To: design team
Subject: kick-off, solar hire catamaran

A rental firm on lakes and sheltered coast hires boats by the day to people who have never handled one. It wants a quiet, crewed catamaran: inflatable, 4.5 m long, charged by the sun, driven by an electric outboard and steered by hand from the stern. We plan 150 a year.

What it must do:
- Carry 600 kg, up to six people. With any one air chamber flat, it must still keep that load afloat.
- Give shade, with 1 m of clear height to sit under it. Staff must be able to reach everything on top from on board.
- Weigh under 200 kg, rigged and without crew.
- Draw no more than 0.7 m loaded with the motor running, and 0.3 m with it raised.
- Lie in a 6 by 2.8 m berth with the motor raised and the boarding gear out.
- Drive with 1 kW at 48 V, for an hour at full power without sun. Four hours of full sun must refill an empty battery.
- Let a 100 kg swimmer climb back aboard unaided, to ISO 15085.

Expect abuse. Customers will run the motor into stones at full speed, and go from full ahead to full astern. The motor must hold in reverse, yet survive the stone. One person must be able to raise it. If the helmsman falls overboard, it must stop. The outboard must also clamp on the firm's other boats, whose transoms are 30 to 45 mm thick.

The boats work all day from spring to autumn, in fresh and salt water and strong sun. Electrics that can go under need IP67. In winter, staff take the motor, battery and solar gear off without tools, then deflate and fold the boat.

The maker builds inflatable boats. Its seams are welded and bonded by hand, and its table for cutting clear film takes 3 m.

# The design

**What the water and the customers ask**

1. *Weight to float.* I allow 164 kg of boat and 600 kg of load, 0.76 t. Full power astern is the main load on the outboard: 315 N of thrust, 790 mm below the tilt axis, makes 249 N m. A stone gives more, so something cheap must let go first.

**Two walls that are also the hulls**

2. *Layout.* Two 420 mm tubes, 4.5 m long, hold 1.25 m³ and would float the boat. Unless each is divided into chambers, one puncture leaves 0.62 m³ under 0.76 t, and it sinks. They would also need a deck frame and a canopy frame. I use two tall inflatable walls, 330 mm thick and 1,680 mm apart, as hulls and cabin sides, with an inflatable floor 240 mm thick between them. The floor alone holds about 1.5 m³.

3. *Floor height.* Its underside lies 170 mm above the keels. At 225 mm of hull draft the walls displace 0.48 m³ and the floor 0.33 m³, which is more than the load needs. The floor meets the water only above about 0.34 t in all.

4. *Flat chambers.* Drop-stitch cloth keeps the faces flat at 0.5 bar. Rim bands close the edges. In a wall they pull with 0.05 MPa × 165 mm = 8.3 N/mm. The seam lies between an inner and an outer tape, each 60 mm wide, so 60 mm of bond carries it at 0.14 MPa. Relief valves open at 0.6 bar, because the sun heats the air; the bond then carries 0.17 MPa, and its creep at that heat is to be tested.

5. *Roof.* It is 120 mm thick and hangs in cloth slings that pass under it and up the walls. A bracket strip alone would peel; a sling loads its bond in shear. There is 1.19 m from floor to the roof's valves. An inflatable step with hand loops leads up from the foredeck, and the panels leave a 420 mm walkway to port.

6. *Windows.* Each is about 3.2 m long with its border, too long for the film table, so the fixed pane has a short seam under the zip.

**A hard place for the motor in a soft boat**

7. *Motor well.* The floor's stern has only a 60 mm flat between its rounded rims, no seat for a transom. I cut a notch and bond in a plywood well, with cloth flanges above and below that spread the thrust into the skins. Its deck lies about 45 mm above the loaded waterline and drains through flap valves. Battery and power box stand there, low and within reach.

8. *Clamp.* The transom is two 18 mm boards between 3 mm plates, 42 mm in all. The jaws take 30 to 52 mm. At 5 N m an M12 screw presses with about 5/(0.2 × 0.012) = 2.1 kN. Full thrust astern asks 315 × 745/75 = 3.1 kN of the two, or 1.6 kN each. A stone can ask 3.4 kN each before the shear pin cuts: the pads still bear, but the cheeks' feet lift, and the screws' grip after it is to be tested.

**Holding in reverse, letting go on a stone**

9. *Hook.* A friction lock that holds 249 N m would slip at a different load when wet. Instead, the leg rests on a trim pin in an open saddle, 166 mm from the tilt axis, and two steel claws lie over that pin. Astern they carry 249/0.166 = 1.5 kN. Their faces are square to the pull, so a light spring is enough to keep them shut.

10. *Weak link.* The claws turn on a 5.9 mm acetal pin in double shear, 54.7 mm². Full astern gives it 27 MPa. At about 59 MPa it should cut, which is 540 N m about the tilt axis; full thrust ahead presses the other way, so the stone must then add 249 N m to that. If it strikes the skeg's tip, the leg tube sees about 447 N m at the lower steering bush, or 166 MPa in its 2,700 mm³ turned end, below 6061-T6's yield of about 240 MPa. A cord keeps the hook.

11. *Raising.* A lever lifts the claws and a plunger holds them up. A hoop on the head, 300 mm from the tilt axis, takes both hands. I estimate 66 N m, so 220 N.

**Drive and steering**

12. *Motor.* 1 kW at 1,200 rpm is 8 N m. A 115 by 50 mm frameless motor gives that directly to a 280 mm propeller. A geared motor could be slimmer, but adds gears and oil to seal. The pod is 128 mm across and the water cools it. The aft 6003 bearing is located both ways for the thrust, and two lip seals face the sea.

13. *Leg length.* The shaft lies 750 mm below the transom's top, which puts the propeller's upper tip 60 mm below the keels. The skeg reaches 348 mm below them.

14. *Tiller.* A wheel needs cables and a console that would have to come off for folding. A tiller swings the leg 35° each way and carries the twist throttle, display and magnetic stop key. A coiled cord ties the key to the helmsman; without it, all three motor bridges are off. The throttle stays where it is left, and the propeller could start beside a swimmer when the key goes back. So each time the key goes back or the power comes on, the controller keeps the bridges off until the grip is at neutral.

**Sun and supply**

15. *Energy.* Three 170 W panels give 510 W. For 1 kW at the shaft the motor draws 25 A, or 1.2 kW, behind a 40 A fuse, so the 1.28 kWh battery lasts 1.07 h. The panels run in parallel at 29 V, so a step-up controller charges the 48 V battery. It hangs on the well's front, in open air and shade, on four thumb screws, because staff must take it off in winter without tools. Its flanges are 26 mm wide, so that the 20 mm heads clear the case.

16. *Cables.* The solar cable runs over the roof edge and down the starboard wall. Phase and sensor leads run inside the leg. Panels, battery, charger, tiller and head all unplug. The charger's input plug has three poles and its output plug four: with two alike, the battery could be joined to the solar input.

**Getting back aboard**

17. *Ladder.* It hangs at the bow, away from the propeller. Its lowest tread lies about 590 mm under the light waterline. It leans on the floor's nose through a 360 by 160 mm pad. The nose is flat for only 60 mm of that height, so 1,000 N makes 0.46 bar there, just below the chamber's pressure; if the pad sinks in, the rounded rims share the load.

**Making 150 a year**

- Skins, tapes and patches: coated cloth, cut by a plotter's knife, so outlines need no dies. Rim bands are welded by hand from gores on pads.
- Well: routed marine plywood, screwed and bedded in epoxy.
- Pod body, swivel, head base and propeller: investment-cast A356, machined only at seats and holes.
- Shaft, pins and end caps: turned. Clamp cheeks: milled 6061.
- Claws and cover plates: laser-cut. Ladder and hoop: bent stainless tube.
- Leg fairing: a sawn extrusion.
- Head cover: moulded ASA, the one injection tool, with draft and even 3 mm walls.
- Tiller arm: sintered nylon, as its pockets would need several slides in a mould.
- Bought: motor, bearings, seals, panels, battery, charger, valves, switches, plugs.

**Assembly**

1. Fit the valves, close the chambers and test them for leaks.
2. Bond the well into the floor, then add cross tubes, bow panel and walls.
3. Sling the roof between the walls; bond strips and hangers.
4. Fit panels, step and ladder.
5. Build the pod on its leg, pass the leg through the swivel, then fit head, tiller and clamp.
6. Clamp the outboard on, connect the battery before the solar input, and test the stop key: put back with the grip turned, it must not start the motor.

**Service**

- Shear pin: two clips.
- Pod: a nose plug serves for the leak test and drains it when tilted.
- Anodes: one screw.
- Panels: press studs, hook-and-loop strips and latching plugs.
- Charger: solar switch off, then two plugs and four thumb screws.

**Check against the brief**

- 4.5 m hull: met.
- 600 kg: met, by displacement. The heel with six people on one side is still to be worked out.
- One chamber flat: missed, though the buoyancy is enough. Each wall is a single chamber, so losing one will heel the boat badly; the heel, and how a limp floor carries the crew and the motor well, are to be tested. Before release each wall must be parted into a fore and an aft chamber, which the model doesn't have. Still to be worked out are the partitions above and below the window, their seams against 0.5 bar from one side, the valves of the added chambers and, before that test, the heel with one of these chambers flat and six people aboard.
- Shade and 1 m of height: met for people on the floor, 1.19 m; above the cross tubes only 0.78 m is left, so to make seats of them the roof must rise by 0.22 m.
- Reach to the top: to be tested. Step and walkway lead there, but the far press studs are a reach of 1.1 m across the panels. Whether the roof bears a person must be calculated first.
- Under 200 kg: met, 149 kg budgeted; even the 164 kg allowed above is within it.
- Draft: met at level trim with the ladder up, 0.57 m running and 0.23 m raised.
- Berth: met, about 5.3 by 2.45 m.
- 1 kW at 48 V: met. One hour: to be tested; a new battery gives 1.07 h by its rating, but 6% of ageing uses that up, so a larger one must be chosen.
- Refill in four hours: not shown. Rated output takes 2.5 h, but heat, a flat roof and charging losses may cost no more than 37% of it, and less with the larger battery; the yield is to be measured.
- ISO 15085: tread depth met, about 590 mm; the climb is to be tested.
- Holding astern: open. Steady thrust takes 27 of the shear pin's 59 MPa, but heat, creep and repeated pulls weaken acetal; its life and the jolt from full ahead to full astern are to be tested.
- Surviving a stone: to be tested, as acetal's strength varies and the tiller, unless folded, swings down into the well. Each hard blow costs a pin.
- Raised by one person: to be tested.
- Stop on falling overboard: met by the key; the throttle itself stays where it is left, so the controller waits for neutral before the propeller can turn again.
- Transoms of 30 to 45 mm: met.
- IP67: to be tested on pod, head and power box. The tiller drains instead, with potted parts.
- Winter strip without tools: met for motor, battery, panels and charger. The plywood well and the bolted ladder don't fold, so the boat must fold round them, which is to be tried.
- Fresh water, salt water and sun: missed in fresh water, where zinc anodes crust over; aluminium ones must replace them. How cloth, bonds and film age is to be tested.
- Quiet: to be measured; there are no gears to whine.

design.py (build123d, millimetres) builds the pieces and their assembly, and ends with product, the parts list, where each made piece names the folder of its shop programs. Its other words: bodies: what moves as one, the first standing still; joins: how the copies of a body hold; joints: a tree, each at 0 in the pose drawn; after: joints that move first; holds_by: the pair that keeps a setting, or hand, or load; stops: copies that meet at the end of a range; followers: pushed along until they touch; springs: their two ends; cables: drawn only; order: each copy with the way it comes from, and how far; show: about six seconds of the product at work; comes_out: pulls right out; yearly: how many are made in a year; spec: the ratings, loads, sizes and flows of such a product; drives: what moves each axis; tools: tool points with their payload; balances: it walks, flies, swims or balances. Part 1 of 5:

FILE: design.py
"""Inflatable solar catamaran with a 1 kW electric outboard. x points aft, y to starboard, z up from the foot of the lowered ladder."""

from collections import namedtuple
from functools import cache
from math import acos, asin, atan, atan2, cos, degrees, pi, radians, sin, sqrt, tan

from build123d import *


UP = (Align.CENTER, Align.CENTER, Align.MIN)
DOWN = (Align.CENTER, Align.CENTER, Align.MAX)
SIDES = (-1, 1)  # port, starboard

# ---------------------------------------------------------------- heights
KEEL = 560  # above the ladder's foot
SKEG = 148  # the propeller's axis above the skeg's tip
LEG_LENGTH = 750  # long shaft: top of the transom to the propeller's axis
TRANSOM_TOP = KEEL - 200 + LEG_LENGTH
TRANSOM_HEIGHT = 380
FLOOR_LOW = TRANSOM_TOP - TRANSOM_HEIGHT

# ---------------------------------------------------------------- air chambers
# Each slab is two flat drop-stitch skins, tied by their threads and closed by two rim bands, whose seam lies between an inner and an outer tape.
# The cloth is PVC-coated polyester, cut by knife on a plotter.
CLOTH = 2
TAPE = 1  # one ply: seam tapes, angle strips and patches
LAP, SKIVE = 30, 40  # a band's lap under its skin, and the slant of its edge
GORE_TURN, GORE_LAP, GORE_TAPE = 15, 25, 50  # a band is welded up from gores, which lap over its whole width under a cover tape
THREAD_PITCH, THREAD = 250, 2
WEAVE = 0.2
VALVE_HOLE, RELIEF_AHEAD = 41, 120  # each chamber has a relief valve so far ahead of its filling valve
GAP = 1680  # between the walls
SPAN = GAP / 2 - TAPE

# corners: (x, y, radius), anticlockwise; radius: of the rim; cut: a window or notch, with the radius of its edge
Slab = namedtuple("Slab", "corners thick radius valve cut cut_radius", defaults=(None, 0))

WINDOW = [(-1700, 1000, 110), (1680, 1000, 170), (1860, 1500, 170), (-520, 1500, 2000)]
WALL = Slab([(-1520, 0, 1500), (2235, 0, 320), (2020, 880, 700), (2400, 1880, 350), (500, 2020, 5500), (-1440, 1630, 2300), (-2425, 560, 330)],
            330, 133, (1720, 780), WINDOW, 50)
WINDOW_FRAME = 400  # the cloth round a window that its bands are cut from
WALL_Y = (GAP + WALL.thick) / 2

PLY = 18
WELL_HALF = 365  # inside the motor well
WELL_FRONT, TRANSOM_AFT = 1500, 2051
NOTCH_HALF = WELL_HALF + PLY + TAPE
NOTCH_CORNER = 12
FLOOR_FRONT, FLOOR_AFT, FLOOR_CORNER = -1950, 2160, 130
NOTCH = [(WELL_FRONT - NOTCH_CORNER, -NOTCH_HALF, NOTCH_CORNER), (FLOOR_AFT + 200, -NOTCH_HALF, 0),
         (FLOOR_AFT + 200, NOTCH_HALF, 0), (WELL_FRONT - NOTCH_CORNER, NOTCH_HALF, NOTCH_CORNER)]
ROOF_FRONT, ROOF_AFT = -1070, 1700
BOW_LENGTH, BOW_SLOPE = 1100, 25
STEP_LENGTH, STEP_FOOT, STEP_HEAD, STEP_Y = 1190, 380, 620, -420


def oblong(x0, x1, half, radius, half_aft=None):
    half_aft = half_aft or half
    return [(x0, -half, radius), (x1, -half_aft, radius), (x1, half_aft, radius), (x0, half, radius)]


FLOOR = Slab(oblong(FLOOR_FRONT, FLOOR_AFT, SPAN, FLOOR_CORNER), 240, 88, (1620, 580), NOTCH, 8)
ROOF = Slab(oblong(ROOF_FRONT, ROOF_AFT, SPAN - TAPE, 200), 120, 44, (1450, -600))  # its slings lie between it and the walls
BOW = Slab(oblong(-BOW_LENGTH / 2, BOW_LENGTH / 2, SPAN, FLOOR_CORNER), 220, 88, (380, STEP_Y))  # the valve lies on top, under the step
STEP = Slab(oblong(-STEP_LENGTH / 2, STEP_LENGTH / 2, STEP_FOOT / 2, 130, STEP_HEAD / 2), 150, 59, (150, 100))
DECK = FLOOR_LOW + FLOOR.thick
ROOF_LOW = KEEL + 1610
ROOF_TOP = ROOF_LOW + ROOF.thick

TUBE_R, TUBE_SLEEVE, TUBE_DOME = 210, 1360, 148
TUBE_SEAM, TUBE_TAPE = 20, 50  # the seam lies so many degrees from the bottom, between two tapes
TUBE_VALVE_Y, TUBE_VALVE_ANGLES = -540, (60, 240)  # from the seam: filling valve, relief valve
TUBE_POLE_D = 110
AFT_TUBE_X = 1230
BAND_Y, BAND_WIDTH, BAND_BEND, BAND_FOOT = 400, 50, 15, 70
TUBE_HANDLES, TUBE_HANDLE_ANGLE = (-555, -190, 190, 555), 60  # from the top, toward the cabin

FILM, PANE_SEAM = 1, 1000  # soft clear PVC; a short seam under the zip lets the panes fit the cutting table
BORDER_IN, BORDER_OUT = 30, WALL.cut_radius + LAP  # from the edge of the window
ZIP = [(-520, 1035, 420), (1640, 1035, 300), (1640, 1900, 0), (-1000, 1900, 0)]
ZIP_WIDTH, ZIP_SLIT, ZIP_CHAIN, ZIP_SLIDER = 30, 12, (7, 3), (30, 11, 10)
FLAP_TIE, FLAP_TIES = (20, 200), (150, 1250)
WEAR_FROM, WEAR_TO, WEAR_WIDTH, WEAR_BASE, WEAR_RIB, WEAR_RIBS = -1080, 1820, 70, 2.5, 3, 7

# Strips: a length is a straight run, a pair is a bend (degrees, inside radius).
STRIP_Y, ROOF_STRIP_Y = 700, 745  # where their feet begin
DECK_STRIP = [GAP / 2 - STRIP_Y - 30, (90, 30 - TAPE), 80]
UNDER_STRIP = [GAP / 2 - STRIP_Y - 6 - TAPE, (-90, 6), 50]  # folded up into the crease under the floor
ROOF_STRIP = [GAP / 2 - ROOF_STRIP_Y - 20, (90, 20 - TAPE), 30]
# The roof hangs in cloth that is bonded under it, passes round its lower rim and goes up the wall, so that its load shears the bonds
SLING_BEND = ROOF.radius + TAPE
SLING_FOOT = SPAN - SLING_BEND - STRIP_Y
ROOF_SLING, SLING_TAPER = [SLING_FOOT, (90, SLING_BEND), ROOF.thick - SLING_BEND], (330, 66)  # its corners are cut back to the flat of the wall
HANGER_X, HANGER_WIDTH, HANGER_END = -795, 140, 5  # at the roof's nose, where the wall has no flat, a hanger goes over the wall's rim
FLOOR_STRIP_LENGTH, FLOOR_STRIP_X = 3300, 250
ROOF_STRIP_LENGTH, ROOF_STRIP_X = 2100, 450
BOW_STRIP_LENGTH, BOW_STRIP_X = 480, -170
WEBBING = 2
HANDLE_WIDTH = 30
HANDLE_FOOT = 1.5 * HANDLE_WIDTH  # box-stitched to a patch, which is then bonded all over
HANDLE = [HANDLE_FOOT, (45, 6), 20, (-45, 10), 64, (-45, 10), 20, (45, 6), HANDLE_FOOT]
HANDLE_PATCH, TUBE_PATCH_TURN, STERN_PATCH_TURN = (240, 96), 30, 35
STEP_PATCH, STEP_PATCH_FROM, STEP_PATCH_Y = [(-75, STEP.radius)], 12, -20
STERN_HANDLE_Y = -580
RING_PATCH_D, RING_AT = 160, (-1880, 520)  # on the flat of each wall, clear of its seams
STEP_HANDLE_FOOT, STEP_HANDLE_FIRST, STEP_HANDLE_PITCH, STEP_HANDLE_Y = -435, -275, 210, 40

# ---------------------------------------------------------------- foredeck and roof
PAD_FROM, PAD_TO, PAD_Y, PAD_THICK = -375, 385, (-165, 695), 5
BOARD_FROM, BOARD_TO, BOARD_Y, BOARD_HALF, BOARD_THICK = -455, -100, -410, 240, 12
# The ladder swings up past centre and leans on the step
LADDER_Y, LADDER_HALF, LADDER_PIVOT, LADDER_FOLD, LADDER_EYE = -385, 100, -476, 187, 8.2
BRACKET_LENGTH, BRACKET_THICK, BRACKET_GAP, BRACKET_RISE, BRACKET_EAR, BRACKET_CORNER = 100, 3, 28.2, 29, 11, 10  # the gap takes a stile and two nylon washers
BRACKET_BOLTS, BRACKET_HOLE = (38, 70), 6.6  # aft of the pivot
TEE_NUT, TEE_NUT_SEAT, TEE_NUT_HOLE = (19, 1.3, 7.7, 9), (20, 1.5), 7.6  # flange and barrel
STILE_D, STILE_WALL, STILE_TAIL, STILE_TOP, STILE_BEND, STILE_RADIUS, STILE_DROP = 25, 2.5, 18, 34, 50, 65, 1185
TREAD_LENGTH, TREAD_THICK, TREAD_HOLE = 250, 2, STILE_D + 0.4
TREAD = [14, (90, 2), 38, (90, 2), 14]
TREADS = (213, 518, 823, 1128)  # down the stiles; the lowest lies over 560 under water, as ISO 15085 asks
STANDOFF_HEIGHT, STANDOFF_THICK, STANDOFF_BEND = 80, 3, 6
SHOE, SHOE_CORNER, SHOE_BOLTS = (340, 140), 40, [(-45, 0), (45, 0)]  # it spreads a swimmer's 1000 N over the nose of the floor
SHOE_PAD_THICK, SHOE_PAD_RIM, CHAFE_WIDTH = 5, 10, 440
STEP_FOOT_AT = -225

CELL, CELL_PITCH, CELL_CLIP, CELL_THICK, CELL_COLUMNS, CELL_ROWS = 124, 127, 8, 0.4, 6, 8
PANEL_LENGTH, PANEL_WIDTH, PANEL_THICK, PANEL_PITCH = 1085, 800, 3, 832
ARRAY_X, ARRAY_Y, CELL_SHIFT = 308, 124, -16
PANEL_STRIP, PANEL_STRIP_X = (50, 1030, 2), 370  # three hook-and-loop strips under each panel, one at its leading edge
PANEL_TOP = PANEL_STRIP[2] + PANEL_THICK
TAB_X, TAB_WIDTH, TAB_FOOT, TAB_LAND, TAB_SLOT, TAB_FLAP = 355, 20, 56, 8, (22, 5), 44
TAB = [TAB_FOOT + TAB_LAND, (180, (PANEL_TOP - TAPE) / 2), TAB_LAND + TAB_FLAP]  # through the slot and back to a press stud, which lets the panel go
STUD_OUT, STUD_CAP, STUD_SOCKET, STUD_RIVET = 30, (15, 2), 12.8, 3.5  # from the panel's edge
SOLAR_PLUG = (40, 20, 12)  # either half
SOLAR_PLUGS = [(ARRAY_X - PANEL_PITCH / 2 - 4, 530), (ARRAY_X - PANEL_PITCH / 2 - 4, -150), (ARRAY_X + PANEL_PITCH / 2 - 4, 500)]  # fore panel, middle panel, main cable
JUNCTION = (1130, 650)
LONG_PATCH, PATCH = (215, 90), (85, 80)
LONG_PATCH_AT, STRAP_Y = (-895, -690), -300
ROOF_HANDLE_AT, ROOF_PATCH_EAR = (1590, -370), (42, 50)
FLAG_AT, STAFF_D, STAFF_WALL, STAFF_LENGTH = (-985, -30), 12, 1, 400
SOCKET_D, SOCKET_HEIGHT, SOCKET_FLOOR, SOCKET_BORE = 70, 45, 8, STAFF_D + 0.2
SOCKET_NECK_D, SOCKET_SCREW, SOCKET_SCREW_Z = 28, (5, 12), 33
FLAG_HOIST, FLAG_CLOTH = 130, 0.5
FLAG = [6, (-180, STAFF_D / 2), 25, (25, 70), 25, (-45, 70), 25, (35, 70), 30]

# ---------------------------------------------------------------- motor well
WELL_LENGTH = TRANSOM_AFT - WELL_FRONT
WELL_SOLE = FLOOR_LOW + PLY
WELL_DECK = FLOOR_LOW + 100  # over a sealed double bottom, 45 above the water at full load, so that the well drains itself
TRANSOM_CROWN, TRANSOM_SHOULDER = 190, 320  # half widths
WELL_SIDE_SCREWS, WELL_END_SCREWS, WELL_UPRIGHT_SCREWS = (-190, 0, 190), (-270, 0, 270), (70, 180)
WOOD_SCREW, WOOD_PILOT, WOOD_CLEAR, WOOD_HEAD = 40, 2.8, 4.2, 8
FLANGE_LAP = 80
PLATE_WIDTH, PLATE_HEIGHT, PLATE_THICK, PLATE_HOLE = 250, 170, 3, 9
PLATE_BOLTS = [(y, z) for y in (-105, 105) for z in (-25, -145)]
DRAIN_D, DRAIN_BORE = 25, 19
DRAINS = [(side * 300, WELL_DECK - WELL_SOLE + DRAIN_BORE / 2) for side in SIDES]  # their bores are flush with the well's deck
BATTERY, BATTERY_AT, BATTERY_SEAT = (330, 170, 180), (1740, 225), 15
CHOCK_THICK, CHOCK_RIM, CHOCK_LEDGE, CHOCK_SCREW_Y = 25, 26, 40, 70
BATTERY_LOW = WELL_DECK + CHOCK_THICK - BATTERY_SEAT
# One strap goes round the battery and under two footman loops beneath its edges, and is pulled tight in a cam buckle
BUCKLE_BAR, BUCKLE_BAR_D, STRAP_WIDTH, STRAP_CORNER, STRAP_TAIL = 30, 5, 38, 6, 90
LOOP_BAR_D, LOOP_SCREW_X, LOOP_FOOT = 6, 31, (18, 14, 3)
EYE_ANGLE, EYE_BEND, EYE_GAP = 25, 4, 0.1  # both ends go round a bar of the buckle; one is sewn down on itself, the other is the free tail
EYE_SLOPE = (BUCKLE_BAR_D - EYE_GAP - (BUCKLE_BAR_D / 2 + EYE_BEND + WEBBING) * (1 - cos(radians(EYE_ANGLE)))) / sin(radians(EYE_ANGLE))
EYE = [(180 + EYE_ANGLE, BUCKLE_BAR_D / 2), EYE_SLOPE, (-EYE_ANGLE, EYE_BEND)]
STRAP_TOP = BATTERY[1] / 2 - STRAP_CORNER - BUCKLE_BAR
EYE_FLAT = STRAP_TOP - (BUCKLE_BAR_D / 2 + EYE_BEND + WEBBING) * sin(radians(EYE_ANGLE)) - EYE_SLOPE * cos(radians(EYE_ANGLE))
STRAP_SIDE = [STRAP_TOP, (-90, STRAP_CORNER), BATTERY_LOW + BATTERY[2] - STRAP_CORNER - WELL_DECK - WEBBING - LOOP_BAR_D / 2, (-90, LOOP_BAR_D / 2)]
BATTERY_STRAP = [EYE_FLAT, *EYE[::-1], *STRAP_SIDE, BATTERY[1] - LOOP_BAR_D, *STRAP_SIDE[::-1], *EYE, EYE_FLAT, (90, STRAP_CORNER + WEBBING + EYE_GAP), STRAP_TAIL]
FOOT_HOLE = 5.2  # in the feet of loops and box
BOX, BOX_AT, BOX_WALL, BOX_CORNER, BOX_LID_HIGH, BOX_FOOT = (280, 170, 110), (1845, -260), 3, 8, 20, 6
BOX_STANDOFF, BOX_PILOT, BOX_GLAND_HOLE, GEAR_PLATE = 9, 2.8, 20.5, (232, 156, 2)
BOX_SCREWS = [(x * (BOX[0] / 2 - 10), y * (BOX[1] / 2 - 10)) for x in SIDES for y in SIDES]
BOX_LUGS = [(x * (BOX[0] / 2 + 11), y * (BOX[1] / 2 - 25)) for x in SIDES for y in SIDES]
BOX_BOSSES = [(x * (GEAR_PLATE[0] / 2 - 8), y * (GEAR_PLATE[1] / 2 - 8)) for x in SIDES for y in SIDES]
BOX_GLANDS, BOX_GLAND_Z = (-95, 0, 60), 62  # solar, battery, motor
BOX_FRONT_GLANDS = (35, -35)  # sockets: to the charger, and from it
SWITCHES = [(70, 40), (70, -40)]  # main, solar
SWITCH_HOLE = 52.4
# The charger hangs on the well's front, in the open air and in the shade of the roof; its upright fins shed 25 W at 22 K
CHARGER, CHARGER_AT, CHARGER_FLANGE, CHARGER_CASE = (244, 110, 50), (-38, WELL_DECK + 75), (26, 3), 25  # the place is (y, z); the flanges leave room for thumb screws
CHARGER_FIN, CHARGER_FIN_PITCH, CHARGER_FINS, CHARGER_LEADS = 3, 12, 16, (15, -15)
CHARGER_HOLES = [(x * (CHARGER[0] - CHARGER_FLANGE[0]) / 2, y * (CHARGER[1] / 2 - 10)) for x in SIDES for y in SIDES]
CHARGER_HOLE, CHARGER_INSERT, INSERT_HOLE = 6, (8.1, 12), (8, 13)  # the inserts are pressed into blind holes, with epoxy
FUSE, FUSE_AT = (70, 26, 22), (40, 20)
BUS, BUS_AT = (70, 22, 14), (40, -30)
FOAM, FOAM_SQUEEZED = 2, 1.4
COVER_STOP_D = 5.8  # collars round the screws stop the head's cover at its gasket's squeezed height

# ---------------------------------------------------------------- clamp bracket, from the transom's upper aft edge
CHEEK_THICK, CHEEK_GAP, CHEEK_POCKET, CHEEK_RELIEF, JAW, JAW_THICK = 22, 72, 7, 10, 62, 24
TILT_AT, STEER_X = (-30, 40), 70
TILT_RANGE, STEER_RANGE, STEER_ANGLE = 70, 35, -12
PIN_D, PIN_END, PIN_HOLE, PIN_THREAD = 14, 10, 10.2, 15
TRIM_D, TRIM_HOLE, TRIM_FIRST, TRIM_STEP = 8, 8.2, (30, -115), 7
TRIM_PLAY, TRIM_SADDLE, TRIM_LENGTH, FOOT_WIDTH, SPACER_AT = 0.06, 8.6, 128, 59, (13, -148)
LUG_ANGLE, STOP_R, LATCH_ANGLE, LATCH_R = 140, 52, 40, 38
LATCH_THREAD, LATCH_HOLE, LATCH_TRAVEL, LATCH_REACH, LATCH_TRACK = (12, 1.5), 9, 9, 22, 8
CLAMP_Z, CLAMP_D, CLAMP_THREAD, CLAMP_HEAD, TOMMY_D, TOMMY_LENGTH = -80, 12, 49, 18, 6, 70
CLAMP_PAD_D, CLAMP_PAD_THICK, CLAMP_PAD_RIM, CLAMP_PAD_BORES, CLAMP_JOURNAL = 34, 10, 5, (7.2, 12), 5
CLAMP_PAD_WEB = CLAMP_JOURNAL - 0.2
PAD_TAP = (4, 9, 0.7, 3)  # thread, its depth, pitch, core hole beyond it


def polar(centre, radius, angle):
    return (centre[0] + radius * cos(radians(angle)), centre[1] + radius * sin(radians(angle)))


TRIM_HOLES = [tuple(Vector(TILT_AT) + (Vector(TRIM_FIRST) - Vector(TILT_AT)).rotate(Axis.Z, k * TRIM_STEP))[:2] for k in range(4)]
STOP_AT = polar(TILT_AT, STOP_R, LUG_ANGLE + TILT_RANGE + degrees(asin(PIN_D / 2 / STOP_R)))
CROSS_PINS = [TILT_AT, STOP_AT, SPACER_AT]
LATCH_AT = polar(TILT_AT, LATCH_R, LATCH_ANGLE)
LATCH_HOLE_AT = polar(TILT_AT, LATCH_R, LATCH_ANGLE - TILT_RANGE)
CHEEK = [(0, -162, 5), (30, -162, 14), (42, -128, 20), (104, -82, 14), (48, -44, 40), (22, 80, 20), (-38, 76, 30), (-JAW - JAW_THICK, 22, 24),
         (-JAW - JAW_THICK, -96, 10), (-JAW, -96, 6), (-JAW, -4, 8), (-44, 0, 0), (0, 0, 0)]
CHEEK_POCKETS = [[(7, -98, 6), (40, -92, 6), (62, -76, 6), (20, -40, 6), (7, -40, 6)]]  # the neck above them carries the clamp screw's moment and stays solid

# ---------------------------------------------------------------- swivel and leg
SWIVEL_LOW, SWIVEL_TOP, SWIVEL_D, SWIVEL_WIDTH, SWIVEL_WEB = -138, 78, 58, CHEEK_GAP - 2.8, 10
SWIVEL_CORE, BUSH_D, BUSH_LENGTH, BUSH_FLANGE, BUSH_FLANGE_D = 43, 46, 26, 3, 54
TILT_BUSH_D, FRICTION_Z, FRICTION_BOSS, FRICTION_SCREW = 16, -10, 42, 25
STEER_STOP_R, STEER_LUG, DOWEL = 37, (14, 14, 9), 6
STEER_LUG_CORE, STEER_LUG_CORNER = 7, 1.5  # the stop lugs are cored from inside the head, so that they freeze with its floor
COLUMN_D, COLUMN_WALL, COLUMN_SEAT = 40, 3, 39.5
COLUMN_JOURNAL = COLUMN_SEAT - 0.06  # both ends of the tube are turned
FOIL_NOSE, FOIL_TAIL, FOIL_TAIL_R, FOIL_WALL = 23.5, 77, 3.5, 2
COLLAR_THICK, COLLAR_PLUG = 10, 12
COLLAR_TOP = SWIVEL_LOW - BUSH_FLANGE - 1
# The leg rests on the trim pin in an open saddle. Two claws lie over the pin with square faces, in line with their pivot, so that the pull astern (250 N m)
# can't lift them and their spring is light: the leg's own weight cams them over the pin when it is let down. Their pivot is an acetal shear pin, which
# a blow of about 540 N m cuts, before the column yields at 835. The release lever lifts the claws, and its plunger keeps them up for tilting and in shallows.
HOOK_AT, HOOK_THICK, HOOK_GAP, HOOK_EYE, HOOK_EYE_R, HOOK_LUG_R = (110, -88), 4, FOOT_WIDTH + 1, 6.2, 12, 8
HOOK_RANGE, HOOK_OPEN, HOOK_REST = (0, 7), 6, -103  # the bridge rests on the top of the foot
CLAW_THROAT, CLAW_TIP, CLAW_LEAD_IN, CLAW_LEAD_LENGTH, CLAW_BACK = 4.4, 2.5, 30, 19, -91  # throat and tip are measured from the trim pin's centre
BRIDGE_X, BRIDGE_TAB, BRIDGE_PLAY = (8, 33), (17, 29), 0.1
SHEAR_D, SHEAR_GROOVE, SHEAR_END, SHEAR_PLAY = 5.9, (4, 0.8), 3, 0.2  # each groove takes an E-clip DIN 6799 4
HOLD_AT, HOLD_NUT, HOLD_NUT_HOLE, HOLD_PAD, HOLD_GAP, LEVER_HALF = (108, 52), (18, 6), 12.5, 18, 1.5, 15
TETHER_HOLE, TETHER_AT, TETHER_RIB_AT = 4, (126, -88), (106, 20)  # a cord keeps the hook when its pin has sheared
SPRING_X, SPRING_D, SPRING_WIRE, SPRING_COILS, SPRING_FREE, SPRING_FITTED, SPRING_POST, SPRING_LEDGE = 17, 14, 1, 14, 80, 50, 10, 8  # 8 N as fitted

# ---------------------------------------------------------------- motor pod, along the shaft from the steering axis
POD_D, POD_BORE, POD_FRONT, POD_AFT = 128, 115.05, -40, 96
NECK_TOP, NECK_SEAT, NECK_BORE, NECK_MORE, CABLE_WAY = 100, 66, COLUMN_SEAT + 0.1, 2.5, 30
NECK_PIN, NECK_PIN_LENGTH, NECK_NOTCH = (21.3, 90), 40, (1.5, 6.2)  # it lies in a notch of the column's wall; the epoxy below it seals the dry bore
POD_RELIEF, POD_RELIEF_DEPTH, POD_LEAD_IN = 117, 10, 3  # the O-rings pass the screw holes untouched and are squeezed by a cone behind them
STATOR_SHOULDER_D = 111
SKEG_THICK, SKEG_BLEND, NECK_BLEND = 6, 3, 4
SKEG_OUTLINE = [(-22, -POD_D / 2 + 4, 0), (38, -SKEG, 18), (78, -SKEG, 6), (78, -POD_D / 2 + 4, 0)]
ANODE_AT, ANODE, ANODE_SEAT, ANODE_SCREW = (45, -100), (36, 7), (37, 0.5), 5  # bare seats and a bare thread bond the anodes to the pod
MOTOR_D, MOTOR_STACK, MOTOR_AFT, MOTOR_GAP_D, ROTOR_D, ROTOR_BORE, WINDING = 115, 50, 66, 87, 85.8, 72, 6.5
SPIGOT_D, SPIGOT_STEP_D, NOSE_SPIGOT, END_ROOM_D = 114.95, POD_RELIEF - 0.2, 22, 92
TAIL_LIP = MOTOR_AFT + 0.5
RING_ROOT_D, RING_CORD, RING_GROOVE, NOSE_RING, TAIL_RING = 111, 2.5, 3.3, -23.5, 80.5
POD_SCREWS, POD_SCREW_R, POD_SCREW_ANGLES = (POD_FRONT + 7, POD_AFT - 7), 63.6, (45, 135, 225, 315)
POD_SCREW_HOLE = (4.3, 8.96)  # ISO 10642 M4
FRONT_BEARING, FRONT_BEARING_AT = (15, 32, 9), -89  # 6002
AFT_BEARING, AFT_BEARING_AT = (17, 35, 10), 116  # 6003
SEAL, SEALS_AT = (15, 26, 7), 131  # both lips face the sea and run on a plunge-ground track; the room between them is packed with grease
NOSE_FLOOR, NOSE_RELIEF = FRONT_BEARING_AT - 1, (25, 2)
NOSE_GUIDE, NOSE_GUIDE_D, NOSE_ROOM = -24, 42, -66  # a long sleeve takes the front bearing before the magnets reach the stator
POD_PLUG_R, POD_PLUG_AT, POD_PLUG_SEAT, POD_PLUG = 34, -84, 17, (8, 10)  # a screw for the leak test, which drains the pod when the leg is tilted
TAIL_END, TAIL_END_D, TAIL_HOLE = 149, 54, 17
HUB_FRONT, HUB_WEB, HUB_AFT, HUB_BORE, HUB_ROOM_D, HUB_RIM_D = 14, 42, 70, 18, 62, 78
SHAFT_D, SHAFT_THREAD = 22, 10
KEY, KEY_LENGTH, KEY_AT, KEY_DEPTH = 6, 25, 55.5, 3.5
PROP_SEAT, PROP_SEAT_D, DRIVE_PIN_AT, DRIVE_PIN, PROP_NUT_AT, SHAFT_END = 152, 12, 158, (4, 32), 187, 203
PROP_D, PROP_PITCH, PROP_PLANE, PROP_END, PROP_BORE, PROP_RECESS, BLADE_EDGE = 280, 147, 170, 205, 12.2, 27, 1.4
BLADE = [(20, 38, 8.5), (42, 47, 7.5), (70, 54, 6), (96, 49, 4.5), (118, 37, 3.5), (133, 21, 2.5), (PROP_D / 2, 8, 2)]  # radius, chord, thickness

# ---------------------------------------------------------------- head and tiller, from the steering axis at the transom's top
HEAD = oblong(-195, 72, 70, 10, 84)
HEAD_LOW, HEAD_RIM, HEAD_WALL, HEAD_FRONT_WALL = 86, 120, 4, 14
HEAD_HUB_D, HEAD_HUB_TOP, HEAD_BOLT_Z, HEAD_BORE = 54, 140, 131, COLUMN_SEAT
HEAD_SCREWS = [(x, s * y) for x, y in ((-135, 64), (52, 73)) for s in SIDES]
HEAD_SCREW_HOLE, HEAD_BOLT_HOLE, FOLD_HOLE, PCB_TAP = 4.5, 6.2, 8.1, (3, 5.5, 0.5, 1.5)
HEAD_RING, HEAD_RING_SEAT, HEAD_LEAD_IN = (39, 2), (42.6, 2.8), 0.4
HEAD_SOCKET_Y, HEAD_SOCKET_Z = 46, 104
# The tilt handle is a hoop over the head's aft end, 300 from the tilt axis, with room for both hands. Its ends are sunk in two ears and drain downward
HOOP_D, HOOP_WALL, HOOP_HALF, HOOP_RADIUS, HOOP_HIGH, HOOP_LEAN = 16, 2, 72, 40, 216, 12
HOOP_AT, HOOP_FOOT, HOOP_SEAT, HOOP_BOLT_HOLE = (89, 103), 15, 16.3, 5.2  # where its bolts lie, and how far it reaches below them
EAR_X, EAR_WIDTH = (60, 105), 24
COVER_LOW, COVER_SKIRT, COVER_TOP, COVER_WALL = HEAD_RIM + FOAM_SQUEEZED, 132, 200, 3
COVER_DRAFT, COVER_BOSS_D, COVER_PILOT, LID_HOLE = 1.5, 8.4, 3.4, 3.2
COVER_CROWN = oblong(-188, 42, 48, 8, 54)
COVER_FILLET = COVER_WALL / 2  # inside, where the walls meet the crown and the lid's seat
LID_FOOT, LID_SLOPE = (-192, 148), 21
LID, LID_THICK = oblong(8, 138, 58, 8, 46), 2
LID_SCREWS = [(x, s * y) for x, y in ((18, 48), (128, 38)) for s in SIDES]
PCB, PCB_AT, PCB_THICK, PCB_CORNER, PCB_HOLE = (126, 100), (-100, 0, 96), 1.6, 3, 3.2
POWER_PITCH, POWER_HOLE, PHASE_PITCH, PHASE_HOLE = 7.2, 4.5, 6.5, 3.7  # XT60 and MR60
PCB_HOLES = [(x * (PCB[0] / 2 - 5), y * (PCB[1] / 2 - 5)) for x in SIDES for y in SIDES]
HEAT_PAD, HEAT_PAD_AT = (22, 66), (16, 4)
POWER_PLUG_AT, PHASE_PLUG_AT, HALL_PLUG_AT, TILLER_PLUG_AT = (-18, 38), (48, 4), (42, -42), (-32, -42)
FOLD_AT, FOLD_LUG, FOLD_SEAT, FOLD_RANGE = (-217, 106), 22, 20, 90
DISC_SPRING = (8.2, 16, 1.9)  # two nested, as fitted: 2 kN on the friction washers
FOLD_WASHER, FOLD_RECESS = (8.4, 16, 1.6), (16.2, 1)  # the friction washers lie in recesses of the fork
TILLER_LENGTH, TILLER_HALF, TILLER_FORK, TILLER_HIGH, TILLER_SIDE, TILLER_WALL = 235, 38, 25, 20, 9, 3  # the sides carry 500 N on the grip at 20 MPa
TILLER_ROOM, TILLER_WAIST = (-195, -63), -38
REST_TIP, REST_KNEE, REST_Z, LUG_TOP, TILLER_ROOF_END = -56, -44, -8, 12, -18  # the arm lies on a finger of the head's lug, which deepens toward the hinge
TILLER_SCREWS = [(x, s * (TILLER_HALF - 6)) for x in (-69, -178) for s in SIDES]
DISPLAY, DISPLAY_CORNER, DISPLAY_X, STOP_KEY_X = (78, 38, 10), 5, -143, -78
GRIP_Z, JOURNAL_D, JOURNAL_BORE, GRIP_D, GRIP_LENGTH, THROTTLE_RANGE = -2, 15.9, 16, 22, 120, 60
GRIP_BORE = GRIP_D - 0.7  # stretched on
SPINDLE_INNER, SPINDLE_PIN_X, SPINDLE_RING_X, SPINDLE_SCREW_X = -171, -191.6, -222, -176
SPINDLE_COLLAR_D, SPINDLE_PIN, SENSOR_SOCKET = 34, (6, 12), (6.1, 12)
SENSOR_X, SENSOR_EARS, SENSOR_FLAT = -159, 24, 2.5
DETENT_X, DETENT, DETENT_HOLE, DETENT_BALL, DETENT_STROKE, DETENT_GAP, DIMPLE = -208, (8, 16), 8.4, 4.5, 1.5, 0.25, (1, 4)  # a sprung ball clicks into a dimple at neutral
DETENT_NUT, DETENT_NUT_Y, DETENT_NUT_PLAY = (13, 4), -14, 0.3  # the plunger's nut is bonded into a slot from below
CORD_HOOK, CORD_HOOK_AT = (50, 22, 5), (1740, 75)  # the kill cord hangs coiled in the well, and its hook lies on the deck
CORD_COIL_AT, CORD_COIL_R, CORD_PITCH, CORD_TURNS = (1810, 90, WELL_DECK + 210), 10, 8, 18  # it stretches to 1.4 m
INDEX_DOT = (2.5, 0.5)  # on the grip's collar, beside a tick on the arm


# ================================================================ sketches and bodies that several pieces share
def outline(corners, inset=0):
    """A polygon with a radius at each corner, moved inward by inset."""
    with BuildSketch() as face:
        Polygon(*[c[:2] for c in corners], align=None)
        for x, y, radius in corners:
            if radius:
                fillet(face.vertices().sort_by_distance((x, y, 0))[0], radius)
        if inset:
            offset(amount=-inset, kind=Kind.INTERSECTION)
    return face.sketch


def half_section(*points):
    """The half section (radius, z) of a round piece."""
    with BuildSketch(Plane.XZ) as section:
        Polygon(*points, align=None)
    return section.sketch


def turned(*points):
    with BuildPart() as piece:
        revolve(half_section(*points), Axis.Z)
    return piece.part


def plate(face, thick):
    with BuildPart() as piece:
        extrude(face, thick, dir=(0, 0, 1))
    return piece.part


def strip_line(steps, thick, rise=0):
    """A strip's edge, rise above its underside; it starts at the origin along x."""
    at, way = Vector(0, rise), Vector(1, 0)
    with BuildLine() as line:
        for step in steps:
            if isinstance(step, tuple):
                edge = JernArc(at, way, step[1] + (thick - rise if step[0] > 0 else rise), step[0])
            else:
                edge = Line(at, at + way * step)
            at, way = edge @ 1, edge % 1
    return line.line, at


def strip_reach(steps, thick):
    return strip_line(steps, thick)[1].X


def strip_section(steps, thick):
    (under, under_end), (over, over_end) = strip_line(steps, thick), strip_line(steps, thick, thick)
    with BuildSketch() as section:
        with BuildLine():
            add([under, over])
            Line((0, 0), (0, thick))
            Line(under_end, over_end)
        make_face()
    return section.sketch


def bent_strip(steps, width, thick):
    with BuildPart() as strip:
        extrude(Plane.XZ * strip_section(steps, thick), width / 2, both=True)
    return strip.part


def tapped(d, depth, pitch, more):
    """The room of a blind tapped hole, from z = 0 down: thread, core drill and its point."""
    core = (d - pitch) / 2
    return turned((0, 1), (d / 2, 1), (d / 2, -depth), (core, -depth), (core, -depth - more), (0, -depth - more - 0.6 * core))


def drilled(d, depth):
    return turned((0, 1), (d / 2, 1), (d / 2, -depth), (0, -depth - 0.3 * d))


def countersunk(d, head, depth, above=0.01):
    return turned((0, above), (head / 2 + above, above), (d / 2, (d - head) / 2), (d / 2, -depth), (0, -depth))


def facing(point, way):
    """A place at point whose z looks along way."""
    return Location(Plane(point, z_dir=way))


# ================================================================ air chambers
def rim_height(slab):
    return slab.thick / 2 - CLOTH


def seam_half(slab):
    return rim_height(slab) - slab.radius


def skin_face(slab, more=0):
    face = outline(slab.corners, slab.radius + more)
    return face - outline(slab.cut, -slab.cut_radius - more) if slab.cut else face


def valve_holes(slab):
    return [slab.valve, (slab.valve[0] - RELIEF_AHEAD, slab.valve[1])]


def skin(slab, valve=False):
    with BuildPart() as piece:
        extrude(skin_face(slab), CLOTH, dir=(0, 0, 1))
        if valve:
            with Locations(*valve_holes(slab)):
                Hole(VALVE_HOLE / 2)
    return piece.part


def cushion(slab, inset=0, below=0):
    """Half of a blown-up slab, from its middle plane up to the flange of the rim band."""
    with BuildPart() as half:
        extrude(Pos(0, 0, -below) * outline(slab.corners, inset), rim_height(slab) - inset + below, dir=(0, 0, 1))
        fillet(half.edges().group_by(Axis.Z)[-1], slab.radius - inset)
        if slab is FLOOR:
            extrude(outline(slab.cut, -inset), slab.thick, both=True, mode=Mode.SUBTRACT)
            sides = [f for f in half.faces() if abs(f.center().Y) < NOTCH_HALF + inset + 1 and f.center().X > WELL_FRONT - 50 and f.bounding_box().size.Z > 100]
            shared = [e for f in sides for e in f.edges()]
            fillet([e for e in shared if e.center().Z > 1 - below and sum(e.is_same(o) for o in shared) == 1], slab.cut_radius - inset)
    return half.part


def skived(slab, face):
    """What is trimmed off a band's flange."""
    with BuildPart() as scrap:
        extrude(Pos(0, 0, rim_height(slab) - CLOTH - 1) * face, 8, dir=(0, 0, 1), taper=SKIVE)
    return scrap.part


def rim_opening(slab):
    return skived(slab, skin_face(slab, LAP) if slab is FLOOR else outline(slab.corners, slab.radius + LAP))


def window_border_room():
    return skived(WALL, outline(WINDOW, -WALL.cut_radius - WINDOW_FRAME) - outline(WINDOW, -WALL.cut_radius - LAP))


@cache
def rim_band(slab_name):
    """Half of the rim band, welded up from lapped gores. It is drawn without their laps and cover tapes"""
    slab = SLABS[slab_name]
    with BuildPart() as band:
        add(cushion(slab))
        add(cushion(slab, CLOTH, 5), mode=Mode.SUBTRACT)
        add(rim_opening(slab), mode=Mode.SUBTRACT)
    return band.part


def window_cushion(inset, below, wide):
    with BuildPart() as half:
        extrude(Pos(0, 0, -below) * (outline(WINDOW, -WALL.cut_radius - wide) - outline(WINDOW, -inset)), rim_height(WALL) - inset + below, dir=(0, 0, 1))
        fillet(half.faces().sort_by(Axis.Z)[-1].inner_wires()[0].edges(), WALL.cut_radius - inset)
    return half.part


@cache
def window_band():
    with BuildPart() as band:
        add(window_cushion(0, 0, 2 * LAP))
        add(window_cushion(CLOTH, 5, 3 * LAP), mode=Mode.SUBTRACT)
        add(window_border_room(), mode=Mode.SUBTRACT)
    return band.part


def flipped(part, about=Plane.XY):
    with BuildPart() as other:
        add(part)
        mirror(about=about, mode=Mode.REPLACE)
    return other.part


def seam_corners(slab):
    """The line that a slab's seam tape follows."""
    if slab is not FLOOR:
        return slab.corners
    mouth = [(FLOOR_AFT, side * NOTCH_HALF, slab.cut_radius) for side in SIDES]
    return [*slab.corners[:2], mouth[0], NOTCH[0], NOTCH[3], mouth[1], *slab.corners[2:]]


def seam_tape(slab, inset=-TAPE):
    with BuildPart() as tape:
        extrude(outline(seam_corners(slab), inset) - outline(seam_corners(slab), inset + TAPE), seam_half(slab), both=True)
    return tape.part


def drop_threads(slab):
    """The pile between the two skins, standing on its backing weave"""
    low = -rim_height(slab)
    with BuildPart() as threads:
        with BuildSketch(Plane.XY.offset(low)) as weave:
            add(skin_face(slab, LAP + 8))
            with Locations(*valve_holes(slab)):
                Circle(VALVE_HOLE, mode=Mode.SUBTRACT)
        extrude(amount=WEAVE)
        field = weave.sketch_local.face()
        grid = [Vector(x * THREAD_PITCH, (y + 0.5) * THREAD_PITCH) for x in range(-9, 10) for y in range(-4, 8)]
        with BuildSketch(Plane.XY.offset(low)):
            with Locations(*[p for p in grid if all(field.is_inside(p + (dx, dy)) for dx in (-5, 5) for dy in (-5, 5))]):
                Rectangle(THREAD, THREAD)
        extrude(amount=-2 * low)
    return threads.part


SLABS = dict(wall=WALL, floor=FLOOR, roof=ROOF, bow=BOW, step=STEP)


def make_wall_outer_skin():
    return skin(WALL)


def make_wall_inner_skin():
    return skin(WALL, valve=True)


def make_wall_left_rim():
    return rim_band("wall")


def make_wall_right_rim():
    return flipped(rim_band("wall"))


def make_wall_tape():
    return seam_tape(WALL)


def make_wall_inner_tape():
    return seam_tape(WALL, CLOTH)


def make_window_left_band():
    return window_band()


def make_window_right_band():
    return flipped(window_band())


def window_tape(inset):
    with BuildPart() as tape:
        extrude(outline(WINDOW, inset - TAPE) - outline(WINDOW, inset), seam_half(WALL), both=True)
    return tape.part


def make_window_tape():
    return window_tape(TAPE)


def make_window_inner_tape():
    return window_tape(-CLOTH)


def along_zip(width, short=0):
    """A band about the zip's middle line, from border to border."""
    return (outline(ZIP, (ZIP_WIDTH - width) / 2) - outline(ZIP, (ZIP_WIDTH + width) / 2)) & outline(WINDOW, short - BORDER_IN)


def fixed_pane(side):
    """What lies outside the zip, fore or aft of the seam."""
    with BuildPart() as pane:
        extrude(outline(WINDOW, -BORDER_OUT) - outline(ZIP, (ZIP_WIDTH - ZIP_SLIT) / 2), FILM, dir=(0, 0, 1))
        split(bisect_by=Plane.YZ.offset(PANE_SEAM), keep=side)
    return pane.part


def make_window_pane():
    return fixed_pane(Keep.BOTTOM)


def make_window_aft_pane():
    return fixed_pane(Keep.TOP)


def make_window_flap():
    """Hangs from the border when the zip is open, and is rolled up."""
    return plate(outline(WINDOW, -BORDER_OUT) & outline(ZIP, (ZIP_WIDTH + ZIP_SLIT) / 2), FILM)


def make_window_border():
    return plate(outline(WINDOW, -BORDER_OUT) - outline(WINDOW, -BORDER_IN), TAPE)


def make_window_zip():
    """Shut; tapes, teeth and slider are drawn as one"""
    with BuildPart() as fastener:
        extrude(along_zip(ZIP_WIDTH), TAPE, dir=(0, 0, 1))
        extrude(Pos(0, 0, TAPE / 2) * along_zip(ZIP_CHAIN[0], 4), ZIP_CHAIN[1] / 2, both=True)
        with Locations(((ZIP[0][0] + ZIP[1][0]) / 2, ZIP[0][1] + ZIP_WIDTH / 2, TAPE / 2)):
            Box(*ZIP_SLIDER)
    return fastener.part


def make_flap_tie():
    """Holds the flap when it is rolled up."""
    return plate(outline(oblong(-FLAP_TIE[0] / 2, FLAP_TIE[0] / 2, FLAP_TIE[1] / 2, 3)), TAPE)


def make_floor_upper_skin():
    return skin(FLOOR, valve=True)


def make_floor_lower_skin():
    return skin(FLOOR)


def make_floor_rim():
    return rim_band("floor")


def make_floor_tape():
    return seam_tape(FLOOR)


def make_floor_inner_tape():
    return seam_tape(FLOOR, CLOTH)


def make_roof_upper_skin():
    return skin(ROOF)


def make_roof_lower_skin():
    return skin(ROOF, valve=True)


def make_roof_rim():
    return rim_band("roof")


def make_roof_tape():
    return seam_tape(ROOF)


def make_roof_inner_tape():
    return seam_tape(ROOF, CLOTH)


def make_bow_upper_skin():
    return skin(BOW, valve=True)


def make_bow_lower_skin():
    return skin(BOW)


def make_bow_rim():
    return rim_band("bow")


def make_bow_tape():
    return seam_tape(BOW)


def make_bow_inner_tape():
    return seam_tape(BOW, CLOTH)


def make_step_upper_skin():
    return skin(STEP)


def make_step_lower_skin():
    return skin(STEP, valve=True)


def make_step_rim():
    return rim_band("step")


def make_step_tape():
    return seam_tape(STEP)


def make_step_inner_tape():
    return seam_tape(STEP, CLOTH)


TUBE_VALVES = [Rot(0, angle, 0) * facing((0, TUBE_VALVE_Y, -TUBE_R), (0, 0, -1)) for angle in TUBE_VALVE_ANGLES]


def make_tube_sleeve():
    with BuildPart() as sleeve:
        with BuildSketch(Plane.XZ):
            Circle(TUBE_R)
            Circle(TUBE_R - CLOTH, mode=Mode.SUBTRACT)
        extrude(amount=TUBE_SLEEVE / 2, both=True)
        with Locations(*TUBE_VALVES):
            Cylinder(VALVE_HOLE / 2, 20, mode=Mode.SUBTRACT)
    return sleeve.part


TUBE_TAPE_TURN = degrees(TUBE_TAPE / TUBE_R)
OUTER_TAPE, INNER_TAPE, INNER_TAPE_LENGTH = [(-TUBE_TAPE_TURN, TUBE_R)], [(TUBE_TAPE_TURN, TUBE_R - CLOTH - TAPE)], TUBE_SLEEVE - 2 * LAP


def make_tube_outer_tape():
    return bent_strip(OUTER_TAPE, TUBE_SLEEVE, TAPE)


def make_tube_inner_tape():
    return bent_strip(INNER_TAPE, INNER_TAPE_LENGTH, TAPE)


TUBE_CAP_HIGH = (GAP - TUBE_SLEEVE) / 2 + LAP - TAPE


def tube_dome(inset=0, below=0):
    with BuildPart() as dome:
        with Locations((0, 0, -below)):
            Cylinder(TUBE_R - CLOTH - inset, TUBE_CAP_HIGH - inset + below, align=UP)
        fillet(dome.edges().group_by(Axis.Z)[-1], TUBE_DOME - inset)
    return dome.part


def make_tube_cap():
    """Welded up from lapped gores. It is drawn without their laps and cover tapes"""
    with BuildPart() as cap:
        add(tube_dome())
        add(tube_dome(CLOTH, 5), mode=Mode.SUBTRACT)
    return cap.part


def make_cap_disc():
    """Closes the tips of a cap's gores."""
    with BuildPart() as disc:
        Cylinder(TUBE_POLE_D / 2, TAPE, align=UP)
    return disc.part


BAND_TURN = 180 - degrees(acos((TUBE_R - BAND_BEND - TAPE) / (TUBE_R + BAND_BEND + TAPE)))
TUBE_BAND = [BAND_FOOT, (BAND_TURN, BAND_BEND), (-2 * BAND_TURN, TUBE_R), (BAND_TURN, BAND_BEND), BAND_FOOT]


def make_tube_band():
    return bent_strip(TUBE_BAND, BAND_WIDTH, TAPE)


def make_floor_strip():
    return bent_strip(DECK_STRIP, FLOOR_STRIP_LENGTH, TAPE)


def make_under_strip():
    return bent_strip(UNDER_STRIP, FLOOR_STRIP_LENGTH, TAPE)


def make_roof_strip():
    return bent_strip(ROOF_STRIP, ROOF_STRIP_LENGTH, TAPE)


def make_roof_sling():
    with BuildPart() as sling:
        add(bent_strip(ROOF_SLING, ROOF_STRIP_LENGTH, TAPE))
        top = sling.faces().sort_by(Axis.Z)[-1]
        chamfer(top.edges().filter_by(Axis.X), *SLING_TAPER, reference=top)
    return sling.part


BROW_R = WALL.corners[5][2]  # the curve of the wall's top beside the roof's nose
BROW = outline(WALL.corners).edges().filter_by(GeomType.CIRCLE).sort_by_distance(WALL.corners[5][:2])[0].arc_center
BROW_DEPTH = ROOF_LOW - KEEL - BROW.Y  # from the roof's underside down to that curve's centre
HANGER_LEAN = degrees(atan((BROW.X - HANGER_X) / BROW_DEPTH))
HANGER_REACH = BROW_DEPTH / cos(radians(HANGER_LEAN))


def hanger_sections(thick, below=0):
    """Square to the wall's rim: the foot, the wrap round the roof's rim, a free span, and the wrap over the wall's. below: how far under the cloth's upper face they begin."""
    across = WALL_Y - seam_half(WALL) - STRIP_Y - SLING_FOOT
    radii, sections = SLING_BEND + TAPE + WALL.radius, []
    for turn in (-2.4, -1.2, 0, 1.2, 2.4):
        foot = BROW_DEPTH / cos(radians(HANGER_LEAN - turn))
        fall = foot + SLING_BEND - BROW_R + WALL.radius
        wrap = degrees(asin(radii / sqrt(across**2 + fall**2)) - atan(fall / across))
        steps = [SLING_FOOT, (wrap, SLING_BEND + below), sqrt(across**2 + fall**2 - radii**2), (HANGER_END - wrap, WALL.radius + TAPE - below - thick)]
        sections.append(Pos(0, 0, -HANGER_REACH) * Rot(0, turn, 0) * Pos(0, 0, foot - below - thick) * (Plane.YZ * strip_section(steps, thick)))
    return sections


@cache
def make_right_hanger():
    with BuildPart() as hanger:
        loft(hanger_sections(TAPE))
        Box(HANGER_WIDTH, GAP, GAP, mode=Mode.INTERSECT)
    return hanger.part


def make_left_hanger():
    return flipped(make_right_hanger(), Plane.XZ)


def make_bow_strip():
    return bent_strip(DECK_STRIP, BOW_STRIP_LENGTH, TAPE)


def wear_section():
    pitch = WEAR_WIDTH / WEAR_RIBS
    ribs = [(WEAR_WIDTH / 2 - (k + part) * pitch, -WEAR_BASE - high) for k in range(WEAR_RIBS) for part, high in ((0.2, 0), (0.35, WEAR_RIB), (0.65, WEAR_RIB), (0.8, 0))]
    return [(-WEAR_WIDTH / 2, 0), (WEAR_WIDTH / 2, 0), (WEAR_WIDTH / 2, -WEAR_BASE), *ribs, (-WEAR_WIDTH / 2, -WEAR_BASE)][::-1]


def make_wear_strip():
    with BuildPart() as strip:
        with BuildSketch(Plane.YZ):
            Polygon(*wear_section(), align=None)
        extrude(amount=WEAR_TO - WEAR_FROM)
    return strip.part


def make_valve():
    """Spring-loaded boat valve with a bayonet socket for the pump, under its cap."""
    with BuildPart() as valve:
        revolve(half_section((0, -8), (15, -8), (15, -22), (20, -22), (20, 0), (32, 0), (32, 2), (26, 5), (18, 5), (17, 8), (0, 8)), Axis.Z)
        with Locations((0, 0, 8)):
            Box(24, 4, 3, align=UP)
    return valve.part

def make_relief_valve():
    """Lets off what the sun adds to the pressure."""
    with BuildPart() as valve:
        revolve(half_section((0, -8), (15, -8), (15, -22), (20, -22), (20, 0), (32, 0), (32, 2), (26, 6), (0, 6)), Axis.Z)
        with Locations((0, 0, 6)), PolarLocations(14, 6):
            Box(12, 4, 6, mode=Mode.SUBTRACT)
    return valve.part


def make_valve_cup():
    return turned((20, 0), (32, 0), (32, -3), (24, -4), (24, -32), (8, -32), (8, -30), (20, -30))


def make_d_ring():
    """A welded ring in a webbing eye, sewn to a round patch."""
    with BuildPart() as ring:
        Cylinder(RING_PATCH_D / 2, WEBBING, align=UP)
        with Locations((0, 0, WEBBING)):
            Box(110, 38, WEBBING, align=UP)
            Box(14, 38, 12, align=UP)
        with Locations(Location((0, 0, 30), (0, 90, 0))):
            Torus(22, 3)
    return ring.part


def make_lashing_ring():
    with BuildPart() as ring:
        with BuildSketch():
            RectangleRounded(70, 36, 14)
        extrude(amount=3)
        with Locations((0, 0, 3)):
            Box(14, 18, 10, align=UP)
        with Locations(Location((0, 0, 22), (0, 90, 0))):
            Torus(14, 2.5)
    return ring.part


# ================================================================ fittings
def make_handle():
    return bent_strip(HANDLE, HANDLE_WIDTH, WEBBING)


def make_handle_patch():
    with BuildPart() as patch:
        with BuildSketch():
            SlotOverall(*HANDLE_PATCH, rotation=90)
        extrude(amount=TAPE)
    return patch.part


def make_roof_patch():
    """Under the roof's handle, with an ear toward the rim."""
    with BuildPart() as patch:
        with BuildSketch():
            RectangleRounded(*HANDLE_PATCH[::-1], 20)
            with Locations(ROOF_PATCH_EAR):
                RectangleRounded(*PATCH, 8)
        extrude(amount=TAPE)
    return patch.part


TUBE_PATCH = [(-TUBE_PATCH_TURN, TUBE_R)]
STERN_LEAN = degrees(acos(FLOOR.radius / (FLOOR.radius + TAPE)))
STERN_FLANK = [(STERN_LEAN - STERN_PATCH_TURN, FLOOR.radius), FLOOR.radius * tan(radians(STERN_LEAN)), (-STERN_LEAN, TAPE)]
STERN_PATCH = [*STERN_FLANK, 2 * seam_half(FLOOR), *STERN_FLANK[::-1]]


def make_tube_patch():
    return bent_strip(TUBE_PATCH, HANDLE_PATCH[0], TAPE)


def make_stern_patch():
    """Bridges the floor's seam tape and lies on both rims."""
    return bent_strip(STERN_PATCH, HANDLE_PATCH[0], TAPE)


def make_chafe_patch():
    """Lies over the floor's nose like the stern patch, under the ladder's shoe"""
    return bent_strip(STERN_PATCH, CHAFE_WIDTH, TAPE)


def make_step_patch():
    return bent_strip(STEP_PATCH, HANDLE_PATCH[0], TAPE)


def make_deck_pad():
    return plate(outline([(PAD_FROM, PAD_Y[0], 20), (PAD_TO, PAD_Y[0], 20), (PAD_TO, PAD_Y[1], 20), (PAD_FROM, PAD_Y[1], 20)]), PAD_THICK)


LADDER_BOLTS = [(LADDER_PIVOT + along, LADDER_Y + side * LADDER_HALF) for side in SIDES for along in BRACKET_BOLTS]


def nutted_board(face, bolts):
    with BuildPart() as board:
        extrude(face, BOARD_THICK)
        with Locations(*bolts):
            Hole(TEE_NUT_HOLE / 2)
            Cylinder(TEE_NUT_SEAT[0] / 2, TEE_NUT_SEAT[1], align=UP, mode=Mode.SUBTRACT)
    return board.part


def make_ladder_board():
    return nutted_board(Pos(0, BOARD_Y) * outline(oblong(BOARD_FROM, BOARD_TO, BOARD_HALF, 10)), LADDER_BOLTS)


SHOE_OUTLINE = oblong(-SHOE[0] / 2, SHOE[0] / 2, SHOE[1] / 2, SHOE_CORNER)


def make_ladder_shoe():
    return nutted_board(outline(SHOE_OUTLINE), SHOE_BOLTS)


def make_shoe_pad():
    """It stands out all round, so that no edge of the shoe meets the cloth."""
    return plate(outline(SHOE_OUTLINE, -SHOE_PAD_RIM), SHOE_PAD_THICK)


def make_tee_nut():
    """Its four prongs are left off"""
    flange, thick, barrel, high = TEE_NUT
    return turned((3, -thick), (flange / 2, -thick), (flange / 2, 0), (barrel / 2, 0), (barrel / 2, high - thick), (3, high - thick))


BRACKET_HIGH, BRACKET_WIDE = BRACKET_RISE + BRACKET_EAR, BRACKET_GAP + 2 * BRACKET_THICK
BRACKET_SIDE = BRACKET_HIGH - 2 * BRACKET_THICK
BRACKET = [BRACKET_SIDE, (90, BRACKET_THICK), BRACKET_GAP - 2 * BRACKET_THICK, (90, BRACKET_THICK), BRACKET_SIDE]
BRACKET_EYE_Y = BRACKET_EAR - BRACKET_LENGTH / 2


def make_ladder_bracket():
    """A channel that lies on one of its sides."""
    with BuildPart() as bracket:
        add(bent_strip(BRACKET, BRACKET_LENGTH, BRACKET_THICK))
        fillet(bracket.edges().filter_by(Axis.Z).group_by(Axis.X)[0], BRACKET_CORNER)
        with Locations((BRACKET_EAR, BRACKET_EYE_Y)):
            Hole(LADDER_EYE / 2)
        with Locations(*[facing((BRACKET_HIGH, BRACKET_EYE_Y + along, BRACKET_WIDE / 2), (1, 0, 0)) for along in BRACKET_BOLTS]):
            Cylinder(BRACKET_HOLE / 2, 3 * BRACKET_THICK, mode=Mode.SUBTRACT)
    return bracket.part


STILE_KNEE = Pos(-STILE_TOP, 0, -STILE_RADIUS) * Rot(0, -STILE_BEND, 0) * Pos(0, 0, STILE_RADIUS)


def make_ladder_stile():
    knee = polar((-STILE_TOP, -STILE_RADIUS), STILE_RADIUS, 90 + STILE_BEND)
    with BuildPart() as stile:
        with BuildLine(Plane.XZ) as path:
            Line((STILE_TAIL, 0), (-STILE_TOP, 0))
            CenterArc((-STILE_TOP, -STILE_RADIUS), STILE_RADIUS, 90, STILE_BEND)
            Line(knee, polar(knee, STILE_DROP, 180 + STILE_BEND))
        with BuildSketch(Plane.YZ.offset(STILE_TAIL)):
            Circle(STILE_D / 2)
            Circle(STILE_D / 2 - STILE_WALL, mode=Mode.SUBTRACT)
        sweep(path=path.wire())
        with Locations(facing((0, 0, 0), (0, 1, 0))):
            Cylinder(LADDER_EYE / 2, 2 * STILE_D, mode=Mode.SUBTRACT)
    return stile.part


def make_tube_plug():
    bore = STILE_D / 2 - STILE_WALL + 0.04
    return turned((0, 3), (STILE_D / 2 - 1.5, 3), (STILE_D / 2, 1.5), (STILE_D / 2, 0), (bore, 0), (bore, -11), (bore - 1, -12), (bore - 2.5, -12), (bore - 2.5, 0), (0, 0))


TREAD_MIDDLE = (TREAD[0] + TREAD[1][1] + TREAD_THICK, TREAD[1][1] + TREAD_THICK + TREAD[2] / 2)


def make_ladder_tread():
    with BuildPart() as tread:
        add(bent_strip(TREAD, TREAD_LENGTH, TREAD_THICK))
        with Locations(*[facing((TREAD_MIDDLE[0], side * LADDER_HALF, TREAD_MIDDLE[1]), (1, 0, 0)) for side in SIDES]):
            Cylinder(TREAD_HOLE / 2, 3 * TREAD_THICK, mode=Mode.SUBTRACT)
    return tread.part


BOW_PLACE = (Pos(FLOOR_FRONT + 100, 0, DECK + BOW.radius) * Rot(0, -BOW_SLOPE, 0) * Pos(BOW_LENGTH / 2 - BOW.radius, 0, seam_half(BOW)))
BOW_FACE = BOW_PLACE * Pos(0, 0, BOW.thick / 2)
STILES = [BOW_FACE * Pos(LADDER_PIVOT, LADDER_Y + side * LADDER_HALF, BOARD_THICK + BRACKET_RISE) for side in SIDES]
KNEE_AT = (STILES[0] * STILE_KNEE).position
STANDOFF_Z = FLOOR_LOW + FLOOR.thick / 2
SHOE_X = FLOOR_FRONT - 2 * TAPE - SHOE_PAD_THICK
STANDOFF_REACH = SHOE_X - BOARD_THICK - KNEE_AT.X + (KNEE_AT.Z - STANDOFF_Z + STANDOFF_HEIGHT / 2) / tan(radians(BOW_SLOPE + STILE_BEND))
STANDOFF_LEG = round(STANDOFF_REACH - STANDOFF_BEND - STANDOFF_THICK) + 2
STANDOFF = [STANDOFF_LEG, (90, STANDOFF_BEND), 2 * (LADDER_HALF - STANDOFF_BEND - STANDOFF_THICK) - STILE_D, (90, STANDOFF_BEND), STANDOFF_LEG]
